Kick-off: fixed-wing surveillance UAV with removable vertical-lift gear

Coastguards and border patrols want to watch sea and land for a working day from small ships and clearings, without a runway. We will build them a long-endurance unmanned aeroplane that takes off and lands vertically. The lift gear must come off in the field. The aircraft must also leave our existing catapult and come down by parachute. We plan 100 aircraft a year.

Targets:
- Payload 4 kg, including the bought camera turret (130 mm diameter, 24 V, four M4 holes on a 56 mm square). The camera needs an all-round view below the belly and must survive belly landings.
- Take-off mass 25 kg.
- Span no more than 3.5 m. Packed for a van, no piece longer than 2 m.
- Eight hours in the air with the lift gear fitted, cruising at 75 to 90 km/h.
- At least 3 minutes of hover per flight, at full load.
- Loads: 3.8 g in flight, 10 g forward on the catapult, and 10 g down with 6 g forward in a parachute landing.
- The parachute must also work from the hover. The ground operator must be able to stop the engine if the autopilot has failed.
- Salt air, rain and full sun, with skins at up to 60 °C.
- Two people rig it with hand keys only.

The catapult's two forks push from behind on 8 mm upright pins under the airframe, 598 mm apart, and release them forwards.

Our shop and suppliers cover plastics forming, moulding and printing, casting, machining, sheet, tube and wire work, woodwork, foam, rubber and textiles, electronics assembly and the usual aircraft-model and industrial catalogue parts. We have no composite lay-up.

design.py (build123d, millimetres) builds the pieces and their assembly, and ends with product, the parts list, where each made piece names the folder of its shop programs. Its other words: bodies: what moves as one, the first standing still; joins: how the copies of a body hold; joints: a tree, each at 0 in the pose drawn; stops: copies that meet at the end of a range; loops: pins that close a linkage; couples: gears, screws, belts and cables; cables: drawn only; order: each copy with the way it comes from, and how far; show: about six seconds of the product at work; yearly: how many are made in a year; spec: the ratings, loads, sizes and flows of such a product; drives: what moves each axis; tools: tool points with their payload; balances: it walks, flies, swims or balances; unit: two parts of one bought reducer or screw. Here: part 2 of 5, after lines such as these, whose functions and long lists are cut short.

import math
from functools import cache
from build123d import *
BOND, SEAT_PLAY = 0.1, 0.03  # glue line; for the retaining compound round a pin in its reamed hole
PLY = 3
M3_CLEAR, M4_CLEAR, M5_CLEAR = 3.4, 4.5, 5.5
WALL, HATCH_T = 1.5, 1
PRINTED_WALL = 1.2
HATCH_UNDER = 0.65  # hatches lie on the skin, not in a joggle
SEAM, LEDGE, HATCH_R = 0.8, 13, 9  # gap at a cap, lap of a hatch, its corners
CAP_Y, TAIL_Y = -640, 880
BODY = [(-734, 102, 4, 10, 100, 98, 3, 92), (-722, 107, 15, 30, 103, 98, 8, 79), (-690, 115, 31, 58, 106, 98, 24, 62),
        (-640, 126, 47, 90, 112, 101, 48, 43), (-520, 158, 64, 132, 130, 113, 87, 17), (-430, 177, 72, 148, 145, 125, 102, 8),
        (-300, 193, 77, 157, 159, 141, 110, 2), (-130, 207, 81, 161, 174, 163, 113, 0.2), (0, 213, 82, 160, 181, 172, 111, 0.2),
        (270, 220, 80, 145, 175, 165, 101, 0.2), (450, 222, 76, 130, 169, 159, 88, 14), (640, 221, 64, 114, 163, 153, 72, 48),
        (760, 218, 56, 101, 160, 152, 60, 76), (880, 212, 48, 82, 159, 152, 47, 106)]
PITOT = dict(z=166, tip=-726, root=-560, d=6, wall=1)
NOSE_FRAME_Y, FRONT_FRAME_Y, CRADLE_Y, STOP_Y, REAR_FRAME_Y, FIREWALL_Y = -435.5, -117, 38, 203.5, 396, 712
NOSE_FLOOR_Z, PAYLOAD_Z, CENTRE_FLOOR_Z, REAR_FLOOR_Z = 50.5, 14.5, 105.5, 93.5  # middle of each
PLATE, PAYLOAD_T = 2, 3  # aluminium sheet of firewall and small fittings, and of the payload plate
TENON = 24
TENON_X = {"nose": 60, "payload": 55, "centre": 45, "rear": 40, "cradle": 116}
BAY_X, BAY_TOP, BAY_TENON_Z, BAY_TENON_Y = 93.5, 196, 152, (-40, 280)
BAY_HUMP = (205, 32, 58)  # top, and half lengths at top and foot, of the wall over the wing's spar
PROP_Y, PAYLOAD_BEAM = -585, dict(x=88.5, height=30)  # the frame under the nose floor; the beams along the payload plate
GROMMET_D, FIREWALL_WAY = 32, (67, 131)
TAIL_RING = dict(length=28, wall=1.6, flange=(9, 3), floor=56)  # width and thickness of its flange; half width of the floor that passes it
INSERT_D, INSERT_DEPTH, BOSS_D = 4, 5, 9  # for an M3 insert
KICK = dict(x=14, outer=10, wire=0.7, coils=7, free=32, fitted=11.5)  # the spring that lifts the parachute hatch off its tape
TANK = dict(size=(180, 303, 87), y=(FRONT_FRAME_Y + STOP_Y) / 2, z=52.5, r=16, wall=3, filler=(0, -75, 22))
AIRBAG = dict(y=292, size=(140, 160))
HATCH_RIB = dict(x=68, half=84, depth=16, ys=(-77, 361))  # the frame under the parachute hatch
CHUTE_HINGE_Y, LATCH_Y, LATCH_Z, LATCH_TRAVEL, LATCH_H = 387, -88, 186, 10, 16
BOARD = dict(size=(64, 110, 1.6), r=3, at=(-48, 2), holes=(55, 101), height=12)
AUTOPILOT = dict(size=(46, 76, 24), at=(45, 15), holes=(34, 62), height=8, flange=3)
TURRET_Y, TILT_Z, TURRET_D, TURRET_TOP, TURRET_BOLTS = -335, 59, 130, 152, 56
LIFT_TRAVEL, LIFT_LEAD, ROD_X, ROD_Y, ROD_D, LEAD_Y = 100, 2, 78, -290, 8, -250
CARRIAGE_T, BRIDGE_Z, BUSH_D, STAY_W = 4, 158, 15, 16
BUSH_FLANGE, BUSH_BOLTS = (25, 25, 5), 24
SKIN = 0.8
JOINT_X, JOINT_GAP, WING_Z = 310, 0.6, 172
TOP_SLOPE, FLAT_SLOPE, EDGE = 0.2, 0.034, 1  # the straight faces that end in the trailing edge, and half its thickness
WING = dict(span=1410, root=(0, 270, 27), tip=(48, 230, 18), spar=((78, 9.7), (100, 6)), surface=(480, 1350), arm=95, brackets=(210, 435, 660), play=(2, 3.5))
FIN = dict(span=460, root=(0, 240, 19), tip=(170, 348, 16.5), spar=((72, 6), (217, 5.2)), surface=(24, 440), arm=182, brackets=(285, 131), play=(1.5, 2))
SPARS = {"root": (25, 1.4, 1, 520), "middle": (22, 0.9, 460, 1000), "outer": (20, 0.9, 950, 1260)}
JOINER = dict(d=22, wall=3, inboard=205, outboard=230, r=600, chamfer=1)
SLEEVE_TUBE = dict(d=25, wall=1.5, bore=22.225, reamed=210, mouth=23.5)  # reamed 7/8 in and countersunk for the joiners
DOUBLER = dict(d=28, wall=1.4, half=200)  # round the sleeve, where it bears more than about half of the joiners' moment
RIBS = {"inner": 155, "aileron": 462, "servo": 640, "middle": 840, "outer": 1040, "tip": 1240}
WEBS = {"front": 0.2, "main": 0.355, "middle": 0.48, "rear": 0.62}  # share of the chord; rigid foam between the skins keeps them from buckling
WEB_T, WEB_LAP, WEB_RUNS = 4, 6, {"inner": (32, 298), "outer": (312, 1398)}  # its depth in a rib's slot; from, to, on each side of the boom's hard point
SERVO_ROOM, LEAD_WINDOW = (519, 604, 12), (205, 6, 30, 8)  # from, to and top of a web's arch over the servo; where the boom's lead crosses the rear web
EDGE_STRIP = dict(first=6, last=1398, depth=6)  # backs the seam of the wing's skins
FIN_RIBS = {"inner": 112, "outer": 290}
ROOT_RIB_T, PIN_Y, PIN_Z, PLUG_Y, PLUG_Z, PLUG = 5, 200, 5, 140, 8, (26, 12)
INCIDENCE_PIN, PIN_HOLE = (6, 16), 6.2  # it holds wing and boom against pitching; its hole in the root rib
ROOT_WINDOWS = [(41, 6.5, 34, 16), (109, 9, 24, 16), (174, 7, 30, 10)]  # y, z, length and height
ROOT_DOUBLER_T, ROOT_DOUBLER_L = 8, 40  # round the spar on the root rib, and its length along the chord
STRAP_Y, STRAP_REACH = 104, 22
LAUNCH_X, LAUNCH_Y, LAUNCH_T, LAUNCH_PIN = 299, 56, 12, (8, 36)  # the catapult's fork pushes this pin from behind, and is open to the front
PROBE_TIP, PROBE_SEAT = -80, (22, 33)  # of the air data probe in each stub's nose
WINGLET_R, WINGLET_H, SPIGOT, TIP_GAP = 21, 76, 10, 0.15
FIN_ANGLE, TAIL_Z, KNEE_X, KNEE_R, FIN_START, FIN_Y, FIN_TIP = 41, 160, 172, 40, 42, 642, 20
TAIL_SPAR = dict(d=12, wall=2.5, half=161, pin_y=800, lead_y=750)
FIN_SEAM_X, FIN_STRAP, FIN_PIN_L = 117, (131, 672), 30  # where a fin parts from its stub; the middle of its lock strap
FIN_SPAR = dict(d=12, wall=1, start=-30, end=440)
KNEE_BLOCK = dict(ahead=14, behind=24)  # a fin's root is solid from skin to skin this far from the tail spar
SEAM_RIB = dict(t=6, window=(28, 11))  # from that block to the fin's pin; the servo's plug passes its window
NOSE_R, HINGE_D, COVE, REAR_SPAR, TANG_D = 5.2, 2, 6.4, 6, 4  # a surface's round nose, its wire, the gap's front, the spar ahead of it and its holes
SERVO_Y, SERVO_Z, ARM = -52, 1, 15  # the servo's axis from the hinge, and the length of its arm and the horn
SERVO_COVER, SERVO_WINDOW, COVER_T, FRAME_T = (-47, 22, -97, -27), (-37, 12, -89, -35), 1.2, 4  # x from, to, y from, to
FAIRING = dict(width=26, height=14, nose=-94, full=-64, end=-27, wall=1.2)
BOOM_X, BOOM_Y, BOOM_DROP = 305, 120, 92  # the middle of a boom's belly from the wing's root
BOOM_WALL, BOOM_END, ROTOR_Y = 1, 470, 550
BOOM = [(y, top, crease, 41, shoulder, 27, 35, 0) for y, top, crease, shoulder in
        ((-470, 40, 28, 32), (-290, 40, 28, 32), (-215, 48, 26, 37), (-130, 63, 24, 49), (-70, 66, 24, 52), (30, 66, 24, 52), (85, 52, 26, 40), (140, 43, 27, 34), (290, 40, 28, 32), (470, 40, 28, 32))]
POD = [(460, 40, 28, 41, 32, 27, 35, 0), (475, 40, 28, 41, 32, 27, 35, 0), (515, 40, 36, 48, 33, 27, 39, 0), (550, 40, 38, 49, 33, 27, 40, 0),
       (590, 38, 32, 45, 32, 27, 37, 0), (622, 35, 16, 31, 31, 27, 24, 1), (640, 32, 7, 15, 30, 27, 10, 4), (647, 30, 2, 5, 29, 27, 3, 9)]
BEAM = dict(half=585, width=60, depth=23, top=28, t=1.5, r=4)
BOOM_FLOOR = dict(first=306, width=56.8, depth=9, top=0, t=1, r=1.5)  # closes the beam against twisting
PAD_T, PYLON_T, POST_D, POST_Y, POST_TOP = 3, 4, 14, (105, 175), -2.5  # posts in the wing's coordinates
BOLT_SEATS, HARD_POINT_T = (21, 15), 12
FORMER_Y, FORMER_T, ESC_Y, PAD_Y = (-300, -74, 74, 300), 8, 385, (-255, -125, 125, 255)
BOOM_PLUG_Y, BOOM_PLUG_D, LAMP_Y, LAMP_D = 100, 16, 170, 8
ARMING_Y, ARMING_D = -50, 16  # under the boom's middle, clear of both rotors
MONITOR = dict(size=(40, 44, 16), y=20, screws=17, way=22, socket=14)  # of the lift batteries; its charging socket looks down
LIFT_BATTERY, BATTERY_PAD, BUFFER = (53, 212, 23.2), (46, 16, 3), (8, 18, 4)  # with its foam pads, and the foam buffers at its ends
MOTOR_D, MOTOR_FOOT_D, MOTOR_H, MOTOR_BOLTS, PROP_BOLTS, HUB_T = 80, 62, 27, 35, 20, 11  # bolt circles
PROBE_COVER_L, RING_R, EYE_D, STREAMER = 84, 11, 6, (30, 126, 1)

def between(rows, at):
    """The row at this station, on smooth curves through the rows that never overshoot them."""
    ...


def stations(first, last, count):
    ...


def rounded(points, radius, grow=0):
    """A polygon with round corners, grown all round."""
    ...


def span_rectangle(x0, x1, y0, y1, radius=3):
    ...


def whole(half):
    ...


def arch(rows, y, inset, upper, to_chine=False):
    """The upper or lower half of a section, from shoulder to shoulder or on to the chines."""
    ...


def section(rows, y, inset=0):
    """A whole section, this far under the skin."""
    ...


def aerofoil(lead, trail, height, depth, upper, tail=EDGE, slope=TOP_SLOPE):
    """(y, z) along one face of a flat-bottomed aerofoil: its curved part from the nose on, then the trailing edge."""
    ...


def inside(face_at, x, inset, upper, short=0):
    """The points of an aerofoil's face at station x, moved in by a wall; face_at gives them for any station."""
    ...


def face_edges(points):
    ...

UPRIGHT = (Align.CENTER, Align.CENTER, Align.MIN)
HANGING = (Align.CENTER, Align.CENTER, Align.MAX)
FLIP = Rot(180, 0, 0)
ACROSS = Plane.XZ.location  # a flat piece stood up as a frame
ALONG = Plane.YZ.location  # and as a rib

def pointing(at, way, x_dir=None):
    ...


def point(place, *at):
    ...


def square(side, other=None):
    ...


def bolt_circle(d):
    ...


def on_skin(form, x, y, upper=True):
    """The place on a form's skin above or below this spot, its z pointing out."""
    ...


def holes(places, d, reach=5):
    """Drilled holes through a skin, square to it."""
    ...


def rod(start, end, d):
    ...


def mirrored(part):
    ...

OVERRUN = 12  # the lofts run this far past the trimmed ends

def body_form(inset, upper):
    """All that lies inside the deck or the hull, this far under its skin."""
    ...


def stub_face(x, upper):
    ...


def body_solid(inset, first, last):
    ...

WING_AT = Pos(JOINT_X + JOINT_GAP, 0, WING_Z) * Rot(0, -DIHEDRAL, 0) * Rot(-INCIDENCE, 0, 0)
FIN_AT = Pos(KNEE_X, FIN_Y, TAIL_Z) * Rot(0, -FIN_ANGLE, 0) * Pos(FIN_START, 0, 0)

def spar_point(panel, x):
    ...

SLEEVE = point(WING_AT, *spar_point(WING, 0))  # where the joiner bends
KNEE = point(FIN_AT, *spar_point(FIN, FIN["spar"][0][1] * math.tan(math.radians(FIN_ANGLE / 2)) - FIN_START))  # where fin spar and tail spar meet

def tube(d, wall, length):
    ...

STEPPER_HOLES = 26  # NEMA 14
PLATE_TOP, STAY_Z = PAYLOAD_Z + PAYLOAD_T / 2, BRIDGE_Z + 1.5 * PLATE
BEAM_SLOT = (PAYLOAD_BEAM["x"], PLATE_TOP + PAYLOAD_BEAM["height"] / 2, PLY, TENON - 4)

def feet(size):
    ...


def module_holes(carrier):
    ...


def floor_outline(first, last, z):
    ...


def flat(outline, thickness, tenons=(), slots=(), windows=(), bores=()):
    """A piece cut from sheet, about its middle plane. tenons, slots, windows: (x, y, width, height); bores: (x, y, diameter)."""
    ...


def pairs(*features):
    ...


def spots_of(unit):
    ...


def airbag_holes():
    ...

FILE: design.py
def make_centre_floor():
    front, back = FRONT_FRAME_Y + PLY / 2, REAR_FRAME_Y - PLY / 2
    return flat(floor_outline(front, back, CENTRE_FLOOR_Z), PLY, tenons=pairs(*((TENON_X["centre"], y, TENON, 2 * PLY) for y in (front, back))),
                slots=pairs(*((BAY_X, y, PLY, TENON) for y in BAY_TENON_Y), *((TENON_X["cradle"], y, TENON / 2, PLY) for y in (CRADLE_Y, STOP_Y))),
                windows=[*pairs((118, -40, 26, 110), (116, 114, 24, 110), (110, 232, 18, 44), (38, 140, 56, 70)), (0, AIRBAG["y"], 80, 110)],
                bores=[(*TANK["filler"][:2], 34), *((x, y, M3_CLEAR) for x, y in spots_of(BOARD) + spots_of(AUTOPILOT) + airbag_holes())])


def make_rear_floor():
    front, back = REAR_FRAME_Y + PLY / 2, FIREWALL_Y - PLATE / 2
    neck = TAIL_RING["length"] + 2
    return flat(floor_outline(front, back - neck, REAR_FLOOR_Z), PLY,
                tenons=[(0, back - neck, 2 * TAIL_RING["floor"], 2 * neck), *pairs((TENON_X["rear"], front, TENON, 2 * PLY), (TENON_X["rear"], back, TENON, 2 * PLATE))],
                windows=[(0, 568, 130, 56), (20, 652, 52, 76)], bores=[(p.X, p.Y, M3_CLEAR) for p in module_holes("Rear floor")])


def make_bay_wall():
    front, back, foot = FRONT_FRAME_Y + PLY / 2, REAR_FRAME_Y - PLY / 2, CENTRE_FLOOR_Z + PLY / 2
    top, short, long = BAY_HUMP
    hump = [(SLEEVE.Y + long, BAY_TOP), (SLEEVE.Y + short, top), (SLEEVE.Y - short, top), (SLEEVE.Y - long, BAY_TOP)]
    outline = Face(Wire.make_polygon([(front, foot), (back, foot), (back, BAY_TOP), *hump, (front, BAY_TOP)]))
    return flat(outline, PLY, tenons=[*((y, BAY_TENON_Z, 2 * PLY, TENON) for y in (front, back)), *((y, foot, TENON, 2 * PLY) for y in BAY_TENON_Y)],
                windows=[(5, 146, 70, 48), (170, 150, 90, 52), (300, 150, 120, 52)], bores=[(SLEEVE.Y, SLEEVE.Z, DOUBLER["d"] + 2 * BOND)])


def make_spar_sleeve():
    with BuildPart() as sleeve:
        add(tube(SLEEVE_TUBE["d"], SLEEVE_TUBE["wall"], 2 * JOINT_X))
        with Locations(FLIP, Pos(0, 0, 2 * JOINT_X)):
            CounterSinkHole(SLEEVE_TUBE["bore"] / 2, SLEEVE_TUBE["mouth"] / 2, SLEEVE_TUBE["reamed"], 90)
    return sleeve.part


def make_sleeve_doubler():
    return tube(DOUBLER["d"], DOUBLER["wall"], 2 * DOUBLER["half"])


def make_tail_spar():
    return tube(TAIL_SPAR["d"], TAIL_SPAR["wall"], 2 * TAIL_SPAR["half"])


def foil(face_at, x=0, inset=0, short=0):
    """A whole aerofoil at station x; face_at(x, upper) gives the points of its faces."""
    upper, lower = (inside(lambda at: face_at(at, u), x, inset, u, short) for u in (True, False))
    lower[0] = upper[0]
    return Face(Wire([*face_edges(upper), Edge.make_line(upper[-1], lower[-1]), *face_edges(lower)]))


def make_stub_rib():
    x = JOINT_X - ROOT_RIB_T / 2
    outline = (Pos(x, 0, 0) * ALONG).inverse() * foil(stub_face, x, WALL + 2 * BOND, 14)
    on_rib = lambda y, z: tuple(point(WING_AT, 0, y, z))[1:]
    return flat(outline, ROOT_RIB_T, slots=[(*on_rib(PLUG_Y, PLUG_Z), *PLUG), (0, WING_Z, 12, 40)],
                bores=[(SLEEVE.Y, SLEEVE.Z, SLEEVE_TUBE["d"] + 2 * BOND), (*on_rib(PIN_Y, PIN_Z), INCIDENCE_PIN[0] + SEAT_PLAY)])


LAUNCH_TOP, LAUNCH_R = 9, 15  # above the sleeve's axis, and round it


def launch_outline():
    nose, seat, pin = (y - SLEEVE.Y for y in (*PROBE_SEAT, LAUNCH_Y - LAUNCH_PIN[0]))
    with BuildSketch() as outline:
        Polygon((0, LAUNCH_TOP), (pin, LAUNCH_TOP), (pin, -6), (seat, -6), (seat, 6), (nose, 6), (nose, -11), (pin, -LAUNCH_R), (0, -LAUNCH_R), align=None)
        Circle(LAUNCH_R)
        fillet([v for v in outline.vertices() if v.X < -1 and v.Y > -LAUNCH_R + 1], 3)
        Circle(SLEEVE_TUBE["d"] / 2 + BOND / 2, mode=Mode.SUBTRACT)
    return outline.face()


def make_launch_fitting():
    """Takes the catapult's push from its pin into spar sleeve and stub rib, and holds the probe."""
    nose, seat, pin = (y - SLEEVE.Y for y in (*PROBE_SEAT, LAUNCH_Y))
    with BuildPart() as fitting:
        extrude(launch_outline(), LAUNCH_T / 2, both=True)
        add([rod((nose, 0, 0), (seat + 1, 0, 0), PITOT["d"] + BOND), rod((pin, -LAUNCH_R, 0), (pin, LAUNCH_R, 0), LAUNCH_PIN[0] + SEAT_PLAY)], mode=Mode.SUBTRACT)
    return fitting.part


def tank_form(inset):
    with BuildPart() as form:
        Box(*(s - 2 * inset for s in TANK["size"]))
        fillet(form.edges(), TANK["r"] - inset)
    return form.part


def make_fuel_tank():
    x, y, d = TANK["filler"]
    with BuildPart() as tank:
        add(tank_form(0))
        add(tank_form(TANK["wall"]), mode=Mode.SUBTRACT)
        with Locations((x, y - TANK["y"], 0)):
            Cylinder(d / 2, TANK["size"][2], align=UPRIGHT, mode=Mode.SUBTRACT)
    return tank.part


def make_distribution_board():
    with BuildPart() as board:
        with BuildSketch():
            RectangleRounded(*BOARD["size"][:2], BOARD["r"])
            with Locations(square(*BOARD["holes"])):
                Circle(1.6, mode=Mode.SUBTRACT)
        extrude(amount=BOARD["size"][2])
    return board.part


LUG_AT = on_skin(body_form(0, True), 0, LATCH_Y)
KICK_AT = Pos(KICK["x"], LATCH_Y, LATCH_Z + LATCH_H / 2)  # the spring's foot, on the latch actuator
CHUTE_HINGE_AT = on_skin(body_form(0, True), 0, CHUTE_HINGE_Y)


def make_hatch_lug():
    eye = point(LUG_AT.inverse(), 0, LATCH_Y, LATCH_Z)
    with BuildPart() as lug:
        with Locations((0, 0, HATCH_UNDER - BOND)):
            Box(2 * KICK["x"] + 14, 16, 3, align=HANGING)
        on_spring = lambda height: point(LUG_AT.inverse() * KICK_AT, 0, 0, KICK["fitted"] + height)
        add([rod(on_spring(0), on_spring(2), KICK["outer"] + 2), rod(on_spring(-5), on_spring(1), KICK["outer"] - 2 * KICK["wire"] - BOND)])  # seat and peg of the spring
        with BuildSketch(Plane.YZ):
            Polygon((-8, -1.5), (eye.Y - 6, eye.Z), (eye.Y + 6, eye.Z), (8, -1.5), align=None)
            with Locations((eye.Y, eye.Z)):
                Circle(6)
                Circle(2.2, mode=Mode.SUBTRACT)
        extrude(amount=2.5, both=True)
    return lug.part


def under_hatch(y):
    return between(BODY, y)[0] + HATCH_UNDER - BOND


def make_hatch_rib():
    ends = HATCH_RIB["ys"][0] + PLY / 2, HATCH_RIB["ys"][1] - PLY / 2
    edges = [Edge.make_spline([(y, under_hatch(y) - depth) for y in stations(*ends, 8)]) for depth in (0, HATCH_RIB["depth"])]
    outline = Face(Wire([*edges, *(Edge.make_line(edges[0] @ t, edges[1] @ t) for t in (0, 1))]))
    return flat(outline, PLY, tenons=[(end, under_hatch(y) - HATCH_RIB["depth"] / 2, 2 * PLY, 6) for end, y in zip(ends, HATCH_RIB["ys"])])


def cross_rib(y):
    with BuildSketch() as outline:
        add(ACROSS.inverse() * Pos(0, -y, 0) * section(BODY, y, 1.3 * BOND - HATCH_UNDER))
        with Locations((0, under_hatch(y) - HATCH_RIB["depth"])):
            Rectangle(2 * HATCH_RIB["half"], 40, align=(Align.CENTER, Align.MIN), mode=Mode.INTERSECT)
    return flat(outline.face(), PLY, slots=pairs((HATCH_RIB["x"], under_hatch(y) - HATCH_RIB["depth"] / 2, PLY, 6)))


def make_front_hatch_rib():
    return cross_rib(HATCH_RIB["ys"][0])


def make_rear_hatch_rib():
    return cross_rib(HATCH_RIB["ys"][1])


def make_kick_spring():
    return tube(KICK["outer"], KICK["wire"], KICK["fitted"])


def make_hatch_grip():
    with BuildPart() as grip:
        for z, size in ((0, (17, 9)), (2.5, (14, 7)), (4.5, (7, 3))):
            with BuildSketch(Plane.XY.offset(z)):
                Ellipse(*size)
        loft()
    return grip.part


# ---------------------------------------------------------------- camera lift
ROD_SPOTS = [(ROD_X, ROD_Y), (-ROD_X, ROD_Y)]
NUT_HOLES = [(11, LEAD_Y), (-11, LEAD_Y)]
BUSH_HOLES = [(rod_x + x, rod_y + y) for rod_x, rod_y in ROD_SPOTS for x, y in bolt_circle(BUSH_BOLTS)]


def make_payload_plate():
    front, back = NOSE_FRAME_Y + PLY / 2, FRONT_FRAME_Y - PLY / 2
    motor = [(x, LEAD_Y + y, M3_CLEAR) for x, y in square(STEPPER_HOLES)[::2] + square(STEPPER_HOLES)[1::2]]
    half = PAYLOAD_BEAM["x"] + PLY / 2
    return flat(span_rectangle(-half, half, front, back), PAYLOAD_T, tenons=pairs(*((TENON_X["payload"], y, TENON, 2 * PLY) for y in (front, back))),
                windows=[*pairs((54, -240, 44, 40)), (0, -172, 84, 56)],
                bores=[(0, TURRET_Y, TURRET_D + 4), *motor, *((x, y, M4_CLEAR) for x, y in ROD_SPOTS), *((p.X, p.Y, M3_CLEAR) for p in module_holes("Payload plate"))])


def make_payload_beam():
    front, back = NOSE_FRAME_Y + PLY / 2, FRONT_FRAME_Y - PLY / 2
    return flat(span_rectangle(front, back, PLATE_TOP, PLATE_TOP + PAYLOAD_BEAM["height"], 1), PLY, tenons=[(y, BEAM_SLOT[1], 2 * PLY, BEAM_SLOT[3]) for y in (front, back)])


def make_lift_stay():
    """Ties the top of a guide rod to the nose frame."""
    return flat(span_rectangle(-STAY_W / 2, STAY_W / 2, NOSE_FRAME_Y - PLY / 2 - ROD_Y, STAY_W / 2, 1), PLATE, bores=[(0, 0, M4_CLEAR)])


ROD_L, ROD_THREAD, ROD_DRILLED, ROD_CHAMFER = BRIDGE_Z - PLATE_TOP, 10, 14, 0.4


def make_guide_rod():
    with BuildPart() as guide:
        Cylinder(ROD_D / 2, ROD_L, align=UPRIGHT)
        chamfer(guide.edges().filter_by(GeomType.CIRCLE), ROD_CHAMFER)
        for end, way in ((0, 1), (ROD_L, -1)):  # tapped M4
            add([rod((0, 0, end), (0, 0, end + way * ROD_THREAD), 4), rod((0, 0, end), (0, 0, end + way * ROD_DRILLED), 3.3)], mode=Mode.SUBTRACT)
    return guide.part


def make_lift_carriage():
    outline = rounded(whole([(38, TURRET_Y - 40), (ROD_X + 15, ROD_Y - 15), (ROD_X + 15, ROD_Y + 15), (18, LEAD_Y + 14)]), 8)
    return flat(outline, CARRIAGE_T, bores=[(0, TURRET_Y, 44), (0, LEAD_Y, 10.4), *((x, y, BUSH_D) for x, y in ROD_SPOTS), *((x, y, M3_CLEAR) for x, y in NUT_HOLES + BUSH_HOLES),
                                            *((x, TURRET_Y + y, M4_CLEAR) for x, y in square(TURRET_BOLTS))], windows=pairs((30, -283, 36, 20)))


def make_lift_bridge():
    outline = rounded([(ROD_X + 11, ROD_Y - 12), (ROD_X + 11, ROD_Y + 8), (12, LEAD_Y + 12), (-12, LEAD_Y + 12), (-ROD_X - 11, ROD_Y + 8), (-ROD_X - 11, ROD_Y - 12),
                       (-ROD_X + 6, ROD_Y - 12), (0, LEAD_Y - 14), (ROD_X - 6, ROD_Y - 12)], 5)
    return flat(outline, PLATE, bores=[(0, LEAD_Y, 6.4), *((x, y, M4_CLEAR) for x, y in ROD_SPOTS)])


# ================================================================ wing panels and fins
def sweep_of(panel):
    return math.atan2(panel["tip"][1] - panel["root"][1], panel["span"])


def sizes_at(panel, x):
    return [a + (b - a) * x / panel["span"] for a, b in zip(panel["root"], panel["tip"])]


def panel_foil(panel, lead, trail, height, upper):
    lean = math.cos(sweep_of(panel))
    return aerofoil(lead, trail, height, EDGE + 0.78 * (trail - lead) * FLAT_SLOPE * lean, upper, EDGE, TOP_SLOPE * lean)


def skin_points(panel, x, inset, upper):
    return inside(lambda at: panel_foil(panel, *sizes_at(panel, at), upper), x, inset, upper)


def plain_foil(panel, sizes, inset=0, short=0):
    """An aerofoil of the panel's family in the plane x = 0."""
    return foil(lambda at, upper: panel_foil(panel, *sizes, upper), 0, inset, short)


def fitted_foil(panel, first, last, play=BOND):
    """The aerofoil that fits inside the skins all the way between two stations."""
    a, b = sizes_at(panel, first), sizes_at(panel, last)
    return plain_foil(panel, (max(a[0], b[0]) + 0.2, min(a[1], b[1]), min(a[2], b[2])), SKIN + play + 0.004 * abs(a[0] - b[0]) * SPIGOT, 14)


WEDGE = (math.atan(TOP_SLOPE) + math.atan(FLAT_SLOPE)) / 2  # half the angle at a trailing edge
APEX = NOSE_R / math.tan(WEDGE)  # from a hinge to where its faces would meet
SURFACE_CHORD = APEX - 2 * EDGE / (TOP_SLOPE + FLAT_SLOPE)


def hinge_at(panel, along=0):
    """On a control surface's hinge, from its inner end: x along it, z square to the flat face."""
    on_edge = Pos(0, panel["root"][1], 0) * Rot(0, 0, math.degrees(sweep_of(panel))) * Pos(panel["surface"][0] + along, 0, -EDGE)
    return on_edge * Rot(math.degrees(math.atan(FLAT_SLOPE)), 0, 0) * Pos(0, -SURFACE_CHORD, NOSE_R)


def surface_length(panel):
    return panel["surface"][1] - panel["surface"][0]


def from_above(place, x0, x1, y0, y1):
    return [tuple(point(place, x, y, -NOSE_R))[:2] for x, y in ((x0, y0), (x1, y0), (x1, y1), (x0, y1))]


def flat_face(panel, upper):
    """On the flat of a skin at the root of its trailing edge: x along that, z into the panel."""
    root, tip = (skin_points(panel, x, 0, upper) for x in (0, panel["span"]))
    return pointing(root[-1], (tip[-1] - root[-1]).cross(root[-1] - root[-2]) * (-1 if upper else 1), tip[-1] - root[-1])


def skin_openings(panel, upper):
    """The bay of the control surface, and in a flat skin the servo's window."""
    bay = rounded(from_above(hinge_at(panel), 0, surface_length(panel), -COVE, 70), 3)
    return [Pos(0, 0, 9) * bay] if upper else [Pos(0, 0, -2.5) * face for face in (bay, rounded(from_above(hinge_at(panel, panel["arm"]), *SERVO_WINDOW), 3))]


def cover_spots():
    x0, x1, y0, y1 = SERVO_COVER
    return [(x, y) for x in (x0 + 5, x1 - 5) for y in (y0 + 5, y1 - 5)]


def wing_top(x, y):
    faces = [Face.make_surface_from_curves(*(face_edges(skin_points(WING, at, 0, True))[0] for at in (0, WING["span"])))]
    at, normal = faces[0].find_intersection_points(Axis((x, y, -50), (0, 0, 1)))[0]
    return pointing(at, normal if normal.Z > 0 else -normal)


STRAP_WING_AT = wing_top(STRAP_REACH - JOINT_GAP, STRAP_Y)


def skin_holes(panel, upper):
    """Place on the outside and diameter of each drilled hole."""
    covers = [(hinge_at(panel, panel["arm"]) * Pos(x, y, -NOSE_R) * FLIP, M3_CLEAR) for x, y in cover_spots()]
    if panel is FIN:
        return [] if upper else covers
    if upper:
        return [(STRAP_WING_AT, M3_CLEAR), *((Pos(BOOM_X, y, wing_top(BOOM_X, y).position.Z), 10) for y in POST_Y)]
    return [*covers, *((Pos(BOOM_X, y, -5) * FLIP, POST_D + 1) for y in POST_Y), (Pos(BOOM_X, BOOM_Y + BOOM_PLUG_Y, -2) * FLIP, 10)]


def panel_skin(panel, upper):
    def profile(x):
        outer, inner = skin_points(panel, x, 0, upper), skin_points(panel, x, SKIN, upper)
        inner[-1] += (inner[-1] - inner[-2]).normalized() * SKIN
        return Face(Wire([*face_edges(outer), Edge.make_line(outer[-1], inner[-1]), *face_edges(inner), Edge.make_line(inner[0], outer[0])]))

    with BuildPart() as skin:
        loft([profile(0), profile(panel["span"])], ruled=True)
        extrude(skin_openings(panel, upper), 30, dir=Plane(flat_face(panel, upper)).z_dir, both=True, mode=Mode.SUBTRACT)
        for place, d in skin_holes(panel, upper):
            add(holes([place], d), mode=Mode.SUBTRACT)
    return skin.part


@cache
def make_port_upper_wing_skin():
    return panel_skin(WING, True)


@cache
def make_port_lower_wing_skin():
    return panel_skin(WING, False)


@cache
def make_port_inner_fin_skin():
    return panel_skin(FIN, True)


@cache
def make_port_outer_fin_skin():
    return panel_skin(FIN, False)


def make_starboard_upper_wing_skin():
    return mirrored(make_port_upper_wing_skin())


def make_starboard_lower_wing_skin():
    return mirrored(make_port_lower_wing_skin())


def make_starboard_inner_fin_skin():
    return mirrored(make_port_inner_fin_skin())


def make_starboard_outer_fin_skin():
    return mirrored(make_port_outer_fin_skin())


# ---------------------------------------------------------------- spars and ribs
def spar_at(panel, x):
    return pointing(spar_point(panel, x), spar_point(panel, 1) - spar_point(panel, 0))


def wing_spar(name):
    d, wall, first, last = SPARS[name]
    return tube(d, wall, last - first)


def make_root_spar():
    return wing_spar("root")


def make_middle_spar():
    return wing_spar("middle")


def make_outer_spar():
    return wing_spar("outer")


def make_fin_spar():
    return tube(FIN_SPAR["d"], FIN_SPAR["wall"], round((spar_point(FIN, FIN_SPAR["end"]) - spar_point(FIN, FIN_SPAR["start"])).length))


SPAR_WAY = Plane(WING_AT * spar_at(WING, 0)).z_dir
JOINER_BEND = SPAR_WAY.get_angle(Vector(1, 0, 0))  # takes up dihedral and sweep
JOINER_AT = pointing(SLEEVE, Vector(1, 0, 0).cross(SPAR_WAY), (1, 0, 0))


def make_wing_joiner():
    with BuildPart() as joiner:
        with BuildLine() as path:
            FilletPolyline((-JOINER["inboard"], 0), (0, 0), Vector(JOINER["outboard"], 0).rotate(Axis.Z, JOINER_BEND), radius=JOINER["r"])
        with BuildSketch(Plane.YZ.offset(-JOINER["inboard"])):
            Circle(JOINER["d"] / 2)
            Circle(JOINER["d"] / 2 - JOINER["wall"], mode=Mode.SUBTRACT)
        sweep(path=path.line)
        chamfer([end.outer_wire().edge() for end in joiner.faces().filter_by(GeomType.PLANE)], JOINER["chamfer"])
    return joiner.part


def lead_way(panel, x):
    """Where the servo's lead passes a rib."""
    lead, trail, height = sizes_at(panel, x)
    return Vector(x, lead + 0.56 * (trail - lead), 0.27 * height)


def rib(panel, x, thickness, spar_d, **more):
    """Between the skins, round the spar, and back to the rear spar where there is one."""
    first, last = x - thickness / 2, x + thickness / 2
    centre, slant = spar_point(panel, x), (spar_point(panel, 1) - spar_point(panel, 0)).Y
    web = Plane(hinge_at(panel) * Pos(0, -COVE - REAR_SPAR - BOND, 0) * Rot(90, 0, 0))
    with BuildSketch() as outline:
        add(ALONG.inverse() * fitted_foil(panel, first, last, BOND if panel is WING else BOND / 2))
        if x > panel["surface"][0]:
            end = min(Axis((at, 0, z), (0, 1, 0)).intersect(web).Y for at in (first, last) for z in (-3, 11))
            with Locations((end, 0)):
                Rectangle(200, 80, align=(Align.MIN, Align.CENTER), mode=Mode.SUBTRACT)
        with Locations((centre.Y, centre.Z)):
            Ellipse(spar_d / 2 * math.hypot(1, slant) + slant * thickness / 2 + BOND, spar_d / 2 + BOND, mode=Mode.SUBTRACT)
    return flat(outline.face(), thickness, **more)


@cache
def web_edge(share, x, upper):
    """Where a web meets the inside of a skin."""
    lead, trail, _ = sizes_at(WING, x)
    skin = Wire(face_edges(skin_points(WING, x, SKIN, upper)))
    return skin.closest_points(Edge.make_line(*((x, lead + share * (trail - lead), z) for z in (-40, 40))))[0]


def web_at(share):
    root, tip = (web_edge(share, x, True) for x in (0, WING["span"]))
    return Pos(0, root.Y, 0) * Rot(0, 0, math.degrees(math.atan2(tip.Y - root.Y, tip.X))) * ACROSS


def make_web(run, name):
    """It drops into slots in the ribs, and is bonded to both skins."""
    (first, last), share = WEB_RUNS[run], WEBS[name]
    edge = lambda x, upper: point(web_at(share).inverse(), *web_edge(share, x, upper))
    cuts = [(edge(x, True).X, edge(x, True).Y - WEB_LAP - 20, PLY + BOND, 40) for x in RIBS.values() if first < x < last]
    if run == "outer" and name in ("middle", "rear"):
        start, end, top = SERVO_ROOM
        cuts.append(((start + end) / 2, top - 20, end - start, 40))
    outline = Face(Wire.make_polygon([edge(first, False), edge(last, False), edge(last, True), edge(first, True)]))
    return flat(outline, WEB_T, slots=cuts, windows=[LEAD_WINDOW] if (run, name) == ("inner", "rear") else [])


EDGE_STRIP_AT = Rot(0, 0, math.degrees(math.atan2(WING["tip"][0], WING["span"]))) * ALONG


def edge_strip_section():
    """(y, z) from the leading edge: the inside of the wing's nose at its tip."""
    lead = WING["tip"][0]
    with BuildSketch() as nose:
        add(ALONG.inverse() * plain_foil(WING, WING["tip"], SKIN + BOND / 2))
        with Locations((lead, 0)):
            Rectangle(2 * EDGE_STRIP["depth"], 40, mode=Mode.INTERSECT)
    return Pos(-lead, 0) * nose.face()


def make_leading_edge_strip():
    with BuildPart() as strip:
        extrude(Pos(0, 0, EDGE_STRIP["first"]) * edge_strip_section(), EDGE_STRIP["last"] - EDGE_STRIP["first"], dir=(0, 0, 1))
    return strip.part


def wing_rib(name):
    x = RIBS[name]
    way, (lead, _, height) = lead_way(WING, x), sizes_at(WING, x)
    slots = [(top.Y, top.Z, WEB_T + BOND, 2 * WEB_LAP) for top in (web_edge(share, x, True) for share in WEBS.values())]
    return rib(WING, x, PLY, max(d for d, _, first, last in SPARS.values() if first < x < last), slots=[*slots, (lead, 0, 2 * EDGE_STRIP["depth"], 40)],
               windows=[(way.Y - 1, way.Z - 1, 14, 0.4 * height)])


def make_inner_rib():
    return wing_rib("inner")


def make_aileron_rib():
    return wing_rib("aileron")


def make_servo_rib():
    return wing_rib("servo")


def make_middle_rib():
    return wing_rib("middle")


def make_outer_rib():
    return wing_rib("outer")


def make_tip_rib():
    return wing_rib("tip")


def make_root_rib():
    return rib(WING, ROOT_RIB_T / 2, ROOT_RIB_T, SPARS["root"][0], slots=[(PLUG_Y, PLUG_Z, *PLUG)], windows=ROOT_WINDOWS, bores=[(PIN_Y, PIN_Z, PIN_HOLE)])


ROOT_DOUBLER_X = ROOT_RIB_T + ROOT_DOUBLER_T / 2


def make_root_doubler():
    """Bonded to spar and root rib, it passes the boom's twist on to the incidence pin."""
    with BuildPart() as doubler:
        add(rib(WING, ROOT_DOUBLER_X, ROOT_DOUBLER_T, SPARS["root"][0]))
        with Locations((spar_point(WING, ROOT_DOUBLER_X).Y, 0)):
            Box(ROOT_DOUBLER_L, 80, ROOT_DOUBLER_T, mode=Mode.INTERSECT)
    return doubler.part


def fin_rib(name):
    way = lead_way(FIN, FIN_RIBS[name])
    return rib(FIN, FIN_RIBS[name], PLY, FIN_SPAR["d"], windows=[(way.Y, way.Z, 34, 10)])


def make_inner_fin_rib():
    return fin_rib("inner")


def make_outer_fin_rib():
    return fin_rib("outer")


def hard_point_outline():
    """Round the spar, with a flat for each boom bolt above and for each post below."""
    spar = spar_point(WING, BOOM_X)
    with BuildSketch() as outline:
        add(ALONG.inverse() * fitted_foil(WING, BOOM_X - HARD_POINT_T / 2, BOOM_X + HARD_POINT_T / 2))
        with Locations((spar.Y - 19, -20)):
            Rectangle(POST_Y[1] + 16 - spar.Y + 19, 60, align=Align.MIN, mode=Mode.INTERSECT)
        for y, seat in zip(POST_Y, BOLT_SEATS):
            with Locations((y, seat + 10)):
                RectangleRounded(17, 20, 3, mode=Mode.SUBTRACT)
            with Locations((y + 2, POST_TOP - 10)):
                RectangleRounded(POST_D + 10, 20, 3, mode=Mode.SUBTRACT)
        with Locations((spar.Y, spar.Z)):
            Circle(SPARS["root"][0] / 2 + 2 * BOND, mode=Mode.SUBTRACT)
        with Locations((PLUG_Y, PLUG_Z)):
            SlotOverall(48, 14, mode=Mode.SUBTRACT)
    return outline.face()


def make_boom_hard_point():
    with BuildPart() as block:
        extrude(hard_point_outline(), HARD_POINT_T / 2, both=True)
        add([rod((y, -10, 0), (y, 30, 0), M5_CLEAR) for y in POST_Y], mode=Mode.SUBTRACT)
    return block.part


def make_lock_strap():
    with BuildSketch() as outline:
        SlotOverall(2 * STRAP_REACH + 10, 10)
    return flat(outline.face(), 1, bores=pairs((STRAP_REACH, 0, M3_CLEAR)))


# ---------------------------------------------------------------- tips and roots
def hollow_foil(panel, sizes):
    """The hollow in a printed spigot or tip."""
    lead, trail, height = sizes
    return Pos(0, 0, 2) * plain_foil(panel, (lead + 6, trail - 26, height - 4.4))


@cache
def make_port_winglet():
    lead, trail, height = WING["tip"]
    bend = WINGLET_R * math.pi / 2
    rows = [(0, lead, trail, height), (bend / 2, lead + 5, trail, 15), (bend, lead + 26, trail + 1, 12), (bend + WINGLET_H - WINGLET_R, lead + 104, trail + 6, 7)]

    def place(run):
        turn = min(run / WINGLET_R, math.pi / 2)
        return Pos(WINGLET_R * math.sin(turn), 0, WINGLET_R * (1 - math.cos(turn)) + max(run - bend, 0)) * Rot(0, -math.degrees(turn), 0)

    with BuildPart() as winglet:
        loft([place(run) * plain_foil(WING, between(rows, run)) for run in stations(0, rows[-1][0], 12)])
        extrude(fitted_foil(WING, WING["span"] - SPIGOT, WING["span"]), SPIGOT, dir=(-1, 0, 0))
        loft([place(run) * hollow_foil(WING, between(rows, run)) for run in stations(0, 0.6 * bend, 4)], mode=Mode.SUBTRACT)
        extrude(hollow_foil(WING, WING["tip"]), SPIGOT, dir=(-1, 0, 0), mode=Mode.SUBTRACT)
    return winglet.part


def make_starboard_winglet():
    return mirrored(make_port_winglet())


@cache
def make_port_fin_tip():
    def profile(turn, shape=plain_foil):
        x = FIN_TIP * math.sin(turn)
        lead, trail, height = sizes_at(FIN, FIN["span"] + x)
        fall = 1 - math.cos(turn)
        return Pos(x, 0, 4 * fall) * shape(FIN, (lead + 26 * fall, trail - 16 * fall, height * (1 - 0.85 * fall)))

    with BuildPart() as tip:
        loft([profile(turn) for turn in stations(0, 1.3, 5)])
        extrude(fitted_foil(FIN, FIN["span"] - SPIGOT, FIN["span"]), SPIGOT, dir=(-1, 0, 0))
        loft([profile(turn, hollow_foil) for turn in stations(0, 0.9, 4)], mode=Mode.SUBTRACT)
        extrude(profile(0, hollow_foil), SPIGOT, dir=(-1, 0, 0), mode=Mode.SUBTRACT)
    return tip.part


def make_starboard_fin_tip():
    return mirrored(make_port_fin_tip())


FIN_ROOT = (FIN["root"][0] - 5, FIN["root"][1] - 8, FIN["root"][2])  # the aerofoil where it lies level
FIN_GAP = 0.4


def level_foil(last, inset=0, short=0):
    """The level part of the port fin's root, from inside the body out to this x."""
    with BuildPart() as form:
        extrude(Pos(last, FIN_Y, TAIL_Z) * plain_foil(FIN, FIN_ROOT, inset, short), last - 60, dir=(-1, 0, 0))
    return form.part


def level(first, last, y, d):
    return rod((first, y, KNEE.Z), (last, y, KNEE.Z), d)


def level_web(first, last, y):
    return Solid.make_box(last - first, 2, 60, Plane((first, y - 1, 135)))


FIN_STRAP_AT = on_skin(level_foil(KNEE_X), *FIN_STRAP)
FIN_SCREWS = [FIN_STRAP_AT * Pos(end * STRAP_REACH, 0, 0) for end in (-1, 1)]  # in the stub, and in the fin


def boss_under(place, d, depth):
    return rod(point(place, 0, 0, 2), point(place, 0, 0, -depth), d)

@cache
def make_port_tail_stub():
    """Bonded to the body's side; its long bores take the tail spar and the fin's pin."""
    spar_y, pin_y = KNEE.Y, TAIL_SPAR["pin_y"]
    with BuildPart() as room:
        add(level_foil(FIN_SEAM_X - 2, 1.6, 16))
        add([level(50, FIN_SEAM_X, spar_y, 17), level(50, FIN_SEAM_X, pin_y, 12), boss_under(FIN_SCREWS[0], BOSS_D, 30),
             *(level_web(50, FIN_SEAM_X, y) for y in (spar_y, pin_y))], mode=Mode.SUBTRACT)
    with BuildPart() as stub:
        add(level_foil(FIN_SEAM_X))
        add(room.part, mode=Mode.SUBTRACT)
        add(body_solid(-BOND, 600, TAIL_Y + OVERRUN), mode=Mode.SUBTRACT)
        add([level(50, KNEE_X, spar_y, TAIL_SPAR["d"] + 0.25), level(FIN_SEAM_X - FIN_PIN_L / 2 - 1, KNEE_X, pin_y, 6.2), level(50, KNEE_X, TAIL_SPAR["lead_y"], 8.1),
             boss_under(FIN_SCREWS[0], INSERT_D, INSERT_DEPTH + 0.5)], mode=Mode.SUBTRACT)
    return stub.part


def make_starboard_tail_stub():
    return mirrored(make_port_tail_stub())


@cache
def make_port_fin_root():
    """Bends the fin down to the level tail spar, on which it slides; in the fin's coordinates."""
    angle, back, pin_end = math.radians(FIN_ANGLE), FIN_AT.inverse(), FIN_SEAM_X + FIN_PIN_L / 2
    tangent, bend = KNEE_R * math.tan(angle / 2), KNEE_R * angle
    straight = FIN_START - tangent
    seam = straight + bend + KNEE_X - tangent - FIN_SEAM_X - FIN_GAP
    rows = [(0, *FIN["root"]), (straight + bend, *FIN_ROOT), (seam + 2, *FIN_ROOT)]

    def place(run):
        turn = min(max(run - straight, 0) / KNEE_R, angle)
        return Pos(-min(run, straight), 0, KNEE_R) * Rot(0, math.degrees(turn), 0) * Pos(-max(run - straight - bend, 0), 0, -KNEE_R)

    def bent(first, last, inset=0, short=0):
        ends = (first, straight, straight + bend, last)
        return [Solid.make_loft([(place(run) * plain_foil(FIN, between(rows, run), inset, short)).outer_wire() for run in stations(a, b, 4)]) for a, b in zip(ends, ends[1:])]

    with BuildPart() as seam_rib:
        with BuildSketch(Plane.YZ.offset(FIN_SEAM_X + FIN_GAP)):
            with Locations((KNEE.Y, KNEE.Z)):
                Rectangle(TAIL_SPAR["pin_y"] - KNEE.Y, 60, align=(Align.MIN, Align.CENTER))
            with Locations((TAIL_SPAR["lead_y"], KNEE.Z)):
                SlotOverall(*SEAM_RIB["window"], mode=Mode.SUBTRACT)
        extrude(amount=SEAM_RIB["t"], both=True)
    with BuildPart() as room:
        add(bent(2, seam + 2, PRINTED_WALL, 16))
        with Locations((0, KNEE.Y - KNEE_BLOCK["ahead"] - FIN_Y)):
            Box(400, KNEE_BLOCK["ahead"] + KNEE_BLOCK["behind"], 400, align=(Align.CENTER, Align.MIN, Align.CENTER), mode=Mode.SUBTRACT)
        add([back * seam_rib.part, back * level(60, pin_end + 4, TAIL_SPAR["pin_y"], 10), back * boss_under(FIN_SCREWS[1], BOSS_D, 30)], mode=Mode.SUBTRACT)
        add(back * level_web(55, pin_end + 3, TAIL_SPAR["pin_y"]), mode=Mode.SUBTRACT)
    with BuildPart() as pocket:
        extrude(hollow_foil(FIN, (sizes_at(FIN, SPIGOT)[0], *FIN["root"][1:])), SPIGOT, dir=(1, 0, 0))
        add(rod(spar_point(FIN, -5), spar_point(FIN, 20), 24), mode=Mode.SUBTRACT)
    with BuildPart() as root:
        add(bent(BOND, seam))
        extrude(Pos(-BOND, 0, 0) * fitted_foil(FIN, 0, SPIGOT), SPIGOT + BOND, dir=(1, 0, 0))
        add([room.part, pocket.part], mode=Mode.SUBTRACT)
        add([back * level(50, TAIL_SPAR["half"] + 0.3, KNEE.Y, TAIL_SPAR["d"] + 0.25), back * level(50, pin_end + 0.3, TAIL_SPAR["pin_y"], 6.2),
             rod(spar_point(FIN, FIN_SPAR["start"] - 0.2), spar_point(FIN, 20), FIN_SPAR["d"] + 0.25), back * boss_under(FIN_SCREWS[1], INSERT_D, INSERT_DEPTH + 0.5),
             rod(lead_way(FIN, -8), lead_way(FIN, 16), 9)], mode=Mode.SUBTRACT)
    return root.part


def make_starboard_fin_root():
    return mirrored(make_port_fin_root())


# ---------------------------------------------------------------- control surfaces and their linkage
def wedge(front, back, inset):
    """(y, z) of the room between the skins, from a hinge."""
    low, top = -NOSE_R + inset, lambda y: -NOSE_R + (APEX - y) * math.tan(2 * WEDGE) - inset / math.cos(2 * WEDGE)
    return [(front, low), (back, low), (back, top(back)), (front, top(front))]


def surface_profile():
    """Extruded, with the hinge wire's bore in its nose; x runs to the trailing edge."""
    apex, end = NOSE_R / math.sin(WEDGE), SURFACE_CHORD * math.cos(WEDGE) + NOSE_R * math.sin(WEDGE)
    half = lambda x, wall=0: (apex - x) * math.tan(WEDGE) - wall
    touch = NOSE_R * math.sin(WEDGE)
    with BuildSketch() as profile:
        with BuildLine():
            Polyline((touch, half(touch)), (end, half(end)), (end, -half(end)), (touch, -half(touch)))
            ThreePointArc((touch, half(touch)), (-NOSE_R, 0), (touch, -half(touch)))
        make_face()
        Circle(HINGE_D / 2 + 0.15, mode=Mode.SUBTRACT)
        for a, b in ((2.6, 14), (15, 28)):
            Polygon((a, -half(a, 1)), (b, -half(b, 1)), (b, half(b, 1)), (a, half(a, 1)), align=None, mode=Mode.SUBTRACT)
    return profile.face().rotate(Axis.Z, -math.degrees(WEDGE))


SLOT_WIDTHS, SLOT_END = (3, 6), 4.2  # round the bracket that locates a surface, and round the others; behind the hinge


def bracket_slots(panel):
    """Place and width. The bracket nearest the horn locates the surface, which grows away from it."""
    locating = min(panel["brackets"], key=lambda z: abs(z - panel["arm"]))
    return [(z, SLOT_WIDTHS[z != locating]) for z in panel["brackets"]]


def control_surface(panel):
    with BuildPart() as surface:
        extrude(Pos(0, 0, panel["play"][0]) * surface_profile(), surface_length(panel) - sum(panel["play"]), dir=(0, 0, 1))
        for z, width in bracket_slots(panel):
            with Locations((SLOT_END, 0, z)):
                Box(20, 20, width, align=(Align.MAX, Align.CENTER, Align.CENTER), mode=Mode.SUBTRACT)
    return surface.part


def make_aileron():
    return control_surface(WING)


def make_ruddervator():
    return control_surface(FIN)


def rear_spar(panel):
    with BuildPart() as spar:
        with BuildSketch(Plane.XY.offset(-PLATE)):
            Polygon(*wedge(-COVE - REAR_SPAR, -COVE, SKIN + BOND), align=None)
        extrude(amount=surface_length(panel) + 2 * PLATE)
        add([rod((-COVE, 0, z), (-COVE - REAR_SPAR, 0, z), TANG_D) for z in panel["brackets"]], mode=Mode.SUBTRACT)
    return spar.part


def make_aileron_spar():
    return rear_spar(WING)


def make_ruddervator_spar():
    return rear_spar(FIN)


def hinge_wire(panel):
    with BuildPart() as wire:
        with Locations((0, 0, -PLATE)):
            Cylinder(HINGE_D / 2, surface_length(panel) + 2 * PLATE, align=UPRIGHT)
    return wire.part


def make_aileron_hinge_wire():
    return hinge_wire(WING)


def make_ruddervator_hinge_wire():
    return hinge_wire(FIN)


def make_hinge_rib():
    return flat(Face(Wire.make_polygon(wedge(-COVE, 30, SKIN + BOND / 2))), PLATE, bores=[(0, 0, HINGE_D + BOND)])


def make_hinge_bracket():
    with BuildSketch() as outline:
        Circle(3.2)
        Polygon((-COVE, -4.2), (0, -3.2), (0, 3.2), (-COVE, 4.2), align=None)
        with Locations((-COVE, 0)):
            Rectangle(2 * REAR_SPAR, TANG_D - 1)  # the tang, glued into the spar
    return flat(outline.face(), PLATE, bores=[(0, 0, HINGE_D + BOND)])


HORN_T, PUSHROD_D, PUSHROD_X = 2.4, 2, 4.6


def make_control_horn():
    with BuildPart() as horn:
        with Locations((0, 9, -NOSE_R - BOND / 2)):
            Box(14, 16, 1.5, align=HANGING)
        with BuildSketch(Plane.YZ):
            Polygon((1, -NOSE_R - 1), (-3, 1.5 - ARM), (2.5, -ARM - 2), (16, -NOSE_R - 1), align=None)
            with Locations((0, -ARM)):
                Circle(3.5)
                Circle(PUSHROD_D / 2 + 0.1, mode=Mode.SUBTRACT)
        extrude(amount=HORN_T / 2, both=True)
    return horn.part


PUSHROD_L, PUSHROD_LEG, PUSHROD_R = math.hypot(SERVO_Y, SERVO_Z), 9, 3


def make_pushrod():
    with BuildPart() as pushrod:
        with BuildLine() as path:
            FilletPolyline((PUSHROD_X - PUSHROD_LEG, 0), (PUSHROD_X, 0), (PUSHROD_X, -PUSHROD_L), (PUSHROD_X - PUSHROD_LEG, -PUSHROD_L), radius=PUSHROD_R)
        with BuildSketch(Plane.YZ.offset(PUSHROD_X - PUSHROD_LEG)):
            Circle(PUSHROD_D / 2)
        sweep(path=path.line)
    return pushrod.part


SERVO_CASE, SERVO_LUG_X, SERVO_LUGS = (-34, -4, -28, 8, 12), -10, (-32, 12)  # x from, to, y from, to, thickness; lugs' face and holes, all from the arm


def make_servo_frame():
    with BuildSketch() as outline:
        add(span_rectangle(*SERVO_COVER, 4))
        add(span_rectangle(*SERVO_WINDOW), mode=Mode.SUBTRACT)
    return flat(outline.face(), FRAME_T, bores=[(x, y, 3) for x, y in cover_spots()])  # tapped M3


@cache
def make_port_servo_cover():
    with BuildPart() as cover:
        with BuildSketch(Plane.XY.offset(-NOSE_R)):
            add(span_rectangle(*SERVO_COVER, 4))
            with Locations(cover_spots()):
                Circle(M3_CLEAR / 2, mode=Mode.SUBTRACT)
            with Locations((0, SERVO_Y)):
                Rectangle(HORN_T + 2, 18, mode=Mode.SUBTRACT)
        extrude(amount=-COVER_T)
        with Locations([(SERVO_LUG_X - 2, SERVO_Y + y, -NOSE_R) for y in SERVO_LUGS]):
            Box(10, 7.4, NOSE_R + SERVO_Z + 4, align=(Align.MAX, Align.CENTER, Align.MIN))
        add([rod((SERVO_LUG_X, SERVO_Y + y, SERVO_Z), (SERVO_LUG_X - 13, SERVO_Y + y, SERVO_Z), 2.3) for y in SERVO_LUGS], mode=Mode.SUBTRACT)
    return cover.part


def make_starboard_servo_cover():
    return mirrored(make_port_servo_cover())


def make_linkage_fairing():
    def blister(inset):
        half, high, run = FAIRING["width"] / 2 - inset, FAIRING["height"] - inset, FAIRING["full"] - FAIRING["nose"] - inset
        with BuildPart() as shape:
            with BuildSketch():
                with BuildLine():
                    Polyline((half, FAIRING["full"]), (half, FAIRING["end"] + inset), (0, FAIRING["end"] + inset), (0, FAIRING["full"] - run))
                    Bezier((0, FAIRING["full"] - run), (half, FAIRING["full"] - 0.8 * run), (half, FAIRING["full"]))
                make_face()
            revolve(axis=Axis.Y)
        return Pos(0, 0, half - high) * shape.part

    with BuildPart() as fairing:
        add(blister(0))
        add(blister(FAIRING["wall"]), mode=Mode.SUBTRACT)
        split(bisect_by=Plane.XY, keep=Keep.BOTTOM)
    return fairing.part


# ================================================================ lift booms
PAD_TOP = BEAM["top"] + PAD_T
WEB, POST_FOOT = BEAM["top"] - BEAM["t"], BEAM["top"] + PYLON_T
POST_AT = [y - BOOM_Y for y in POST_Y]
BOOM_YS = stations(-BOOM_END, BOOM_END, 40)
ESC = (36, 70, 16)
ESC_SCREWS = [(end * x, end * (ESC_Y + y)) for end in (1, -1) for x, y in feet(ESC)]
BEAM_WAYS = [end * y for end in (1, -1) for y in (492, 325)]  # where leads pass the web
MONITOR_SCREWS = pairs((MONITOR["screws"], MONITOR["y"]))
PYLON_HOLES = [(0, MONITOR["y"], MONITOR["way"]), *((0, y, M5_CLEAR) for y in POST_AT), *((x, y, M3_CLEAR) for x, y in MONITOR_SCREWS)]
BOOM_BELLY_HOLES = [*((0, y, M3_CLEAR) for y in FORMER_Y), (0, ARMING_Y, ARMING_D + 1), (0, MONITOR["y"], MONITOR["socket"] + 1)]
BOOM_TOP_HOLES = [*((0, y, POST_D + 1) for y in POST_AT), (0, BOOM_PLUG_Y, BOOM_PLUG_D + 1), (0, LAMP_Y, LAMP_D + BOND),
                  *((x, y, 6.5) for x, y in ESC_SCREWS)]  # the last for a key, and for the controllers' warm air


def boom_section(y, upper):
    outer, inner = arch(BOOM, y, 0, upper, True), arch(BOOM, y, BOOM_WALL, upper, True)
    return Face(Wire([*outer, *inner, Edge.make_line(outer[0] @ 0, inner[0] @ 0), Edge.make_line(outer[-1] @ 1, inner[-1] @ 1)]))


def make_upper_boom_shell():
    with BuildPart() as shell:
        loft([boom_section(y, True) for y in BOOM_YS])
        add([rod((x, y, 30), (x, y, 80), d) for x, y, d in BOOM_TOP_HOLES], mode=Mode.SUBTRACT)
    return shell.part


def make_lower_boom_shell():
    with BuildPart() as shell:
        extrude(boom_section(-BOOM_END, False), 2 * BOOM_END, dir=(0, 1, 0))
        split(bisect_by=Plane.XY.offset(BOOM[0][5] - 2.5 * BOND), keep=Keep.BOTTOM)
        add([rod((x, y, -3), (x, y, 3), d) for x, y, d in BOOM_BELLY_HOLES], mode=Mode.SUBTRACT)
    return shell.part


def make_motor_pod():
    tip, seam = POD[-1][0], BOOM_END + SEAM / 2
    with BuildPart() as pod:
        loft([section(POD, y) for y in stations(seam, tip, 14)])
        extrude(section(POD, seam, BOOM_WALL + 2 * BOND), SPIGOT, dir=(0, -1, 0))
        loft([section(POD, y, PRINTED_WALL + max(0, min(1.2, (seam + 16 - y) / 10))) for y in stations(seam - SPIGOT - 1, tip - 12, 16)], mode=Mode.SUBTRACT)
        with Locations((0, ROTOR_Y, PAD_TOP)):
            Cylinder(MOTOR_D / 2 + 1.5, 20, align=UPRIGHT, mode=Mode.SUBTRACT)
        with Locations((0, ROTOR_Y, 0)):
            Cylinder(24, 8, mode=Mode.SUBTRACT)  # cooling air in, and the way to the motor's screws
    return pod.part


def beam_holes():
    """x, y and diameter of the holes in the beam's web."""
    ends = [(0, ROTOR_Y, 16), *((x, ROTOR_Y + y, M4_CLEAR) for x, y in bolt_circle(MOTOR_BOLTS)), (0, 445, 30)]
    return [*ends, *((-x, -y, d) for x, y, d in ends), *((x, y, M3_CLEAR) for x, y in ESC_SCREWS), *((0, y, GROMMET_D) for y in BEAM_WAYS), *PYLON_HOLES]


def channel_section(sizes, grow=0):
    half, t, r, top = sizes["width"] / 2, sizes["t"], sizes["r"], sizes["top"]
    with BuildSketch() as channel:
        with Locations((0, top + grow)):
            RectangleRounded(2 * (half + grow), 160, r + t + grow, align=(Align.CENTER, Align.MAX))
        with Locations((0, top - t - grow)):
            RectangleRounded(2 * (half - t - grow), 170, r - grow, align=(Align.CENTER, Align.MAX), mode=Mode.SUBTRACT)
        split(bisect_by=Plane.XZ.offset(sizes["depth"] + grow - top), keep=Keep.BOTTOM)
    return channel.face()


def make_boom_beam():
    with BuildPart() as beam:
        extrude(ACROSS * channel_section(BEAM), BEAM["half"], both=True)
        add([rod((x, y, BEAM["top"] - 3), (x, y, BEAM["top"] + 1), d) for x, y, d in beam_holes()], mode=Mode.SUBTRACT)
    return beam.part


def boom_floor_openings():
    """The controller goes in by the window; the holes are for air and for the key of the motor's screws."""
    with BuildSketch() as openings:
        with Locations((0, ESC_Y)):
            RectangleRounded(ESC[0] + 3, ESC[1] + 4, 4)
        with Locations((0, ROTOR_Y)):
            Circle(8)
            with Locations(bolt_circle(MOTOR_BOLTS)):
                Circle(4.5)
    return openings.faces()


def make_boom_floor():
    with BuildPart() as floor:
        extrude(Pos(0, BOOM_FLOOR["first"], 0) * ACROSS * channel_section(BOOM_FLOOR), BEAM["half"] - BOOM_FLOOR["first"], dir=(0, 1, 0))
        extrude(boom_floor_openings(), 2, both=True, mode=Mode.SUBTRACT)
    return floor.part


def make_boom_former():
    with BuildPart() as former:
        with BuildSketch():
            add(ACROSS.inverse() * Pos(0, -BOOM_END, 0) * section(BOOM, BOOM_END, BOOM_WALL + BOND))
            add(channel_section(BEAM, 0.15), mode=Mode.SUBTRACT)
            with Locations((-15, 13.5), (15, 13.5)):
                RectangleRounded(20, 19, 3, mode=Mode.SUBTRACT)  # a battery's plug passes
            with Locations((0, BEAM["top"] + 3)):
                SlotOverall(44, 10, mode=Mode.SUBTRACT)
        extrude(amount=FORMER_T / 2, both=True)
        add(rod((0, 0, 0), (0, 8, 0), 4), mode=Mode.SUBTRACT)
    return former.part


def make_battery_pad():
    width, length, thickness = BATTERY_PAD
    return flat(span_rectangle(-width / 2, width / 2, -length / 2, length / 2), thickness)


def make_battery_buffer():
    width, height, thickness = BUFFER
    return flat(span_rectangle(-width / 2, width / 2, -height / 2, height / 2), thickness)


def make_motor_plate():
    with BuildSketch() as outline:
        RectangleRounded(BEAM["width"] - 10, 64, 10)
    return flat(outline.face(), PAD_T, bores=[(0, 0, 16), *((x, y, M4_CLEAR) for x, y in bolt_circle(MOTOR_BOLTS))])


def make_pylon_plate():
    """One is bonded on each face of the beam's web."""
    return flat(span_rectangle(-24, 24, POST_AT[0] - 14, POST_AT[1] + 14, 4), PYLON_T, bores=PYLON_HOLES)


POST_L, POST_THREAD, POST_CHAMFER = BOOM_DROP + POST_TOP - POST_FOOT, 20, 0.5


def make_pylon_post():
    with BuildPart() as post:
        Cylinder(POST_D / 2, POST_L, align=UPRIGHT)
        chamfer(post.edges().filter_by(GeomType.CIRCLE), POST_CHAMFER)
        Cylinder(2.1, POST_L, align=UPRIGHT, mode=Mode.SUBTRACT)
        add([rod((0, 0, 0), (0, 0, POST_THREAD), 5), rod((0, 0, POST_L), (0, 0, POST_L - POST_THREAD), 5)], mode=Mode.SUBTRACT)  # tapped M5
    return post.part


def make_propeller_plate():
    with BuildSketch() as outline:
        Circle(16)
    return flat(outline.face(), PAD_T, bores=[(x, y, M4_CLEAR) for x, y in bolt_circle(PROP_BOLTS)])


def make_streamer():
    width, length, thickness = STREAMER
    return flat(span_rectangle(-width / 2, width / 2, 9 - length, 9, 1.5), thickness, bores=[(0, 0, EYE_D + 0.6)])


# ================================================================ bought parts
def make_button_screw(d, length):
    """ISO 7380."""
    with BuildPart() as screw:
        with BuildSketch(Plane.XZ):
            with BuildLine():
                Polyline((0.38 * d, 0.55 * d), (0, 0.55 * d), (0, -length), (d / 2, -length), (d / 2, 0), (0.95 * d, 0), (0.95 * d, 0.08 * d))
                RadiusArc((0.95 * d, 0.08 * d), (0.38 * d, 0.55 * d), -d)
            make_face()
        revolve()
        with BuildSketch(Plane.XY.offset(0.55 * d)):
            RegularPolygon(0.33 * d, 6, major_radius=False)
        extrude(amount=-0.35 * d, mode=Mode.SUBTRACT)
    return screw.part
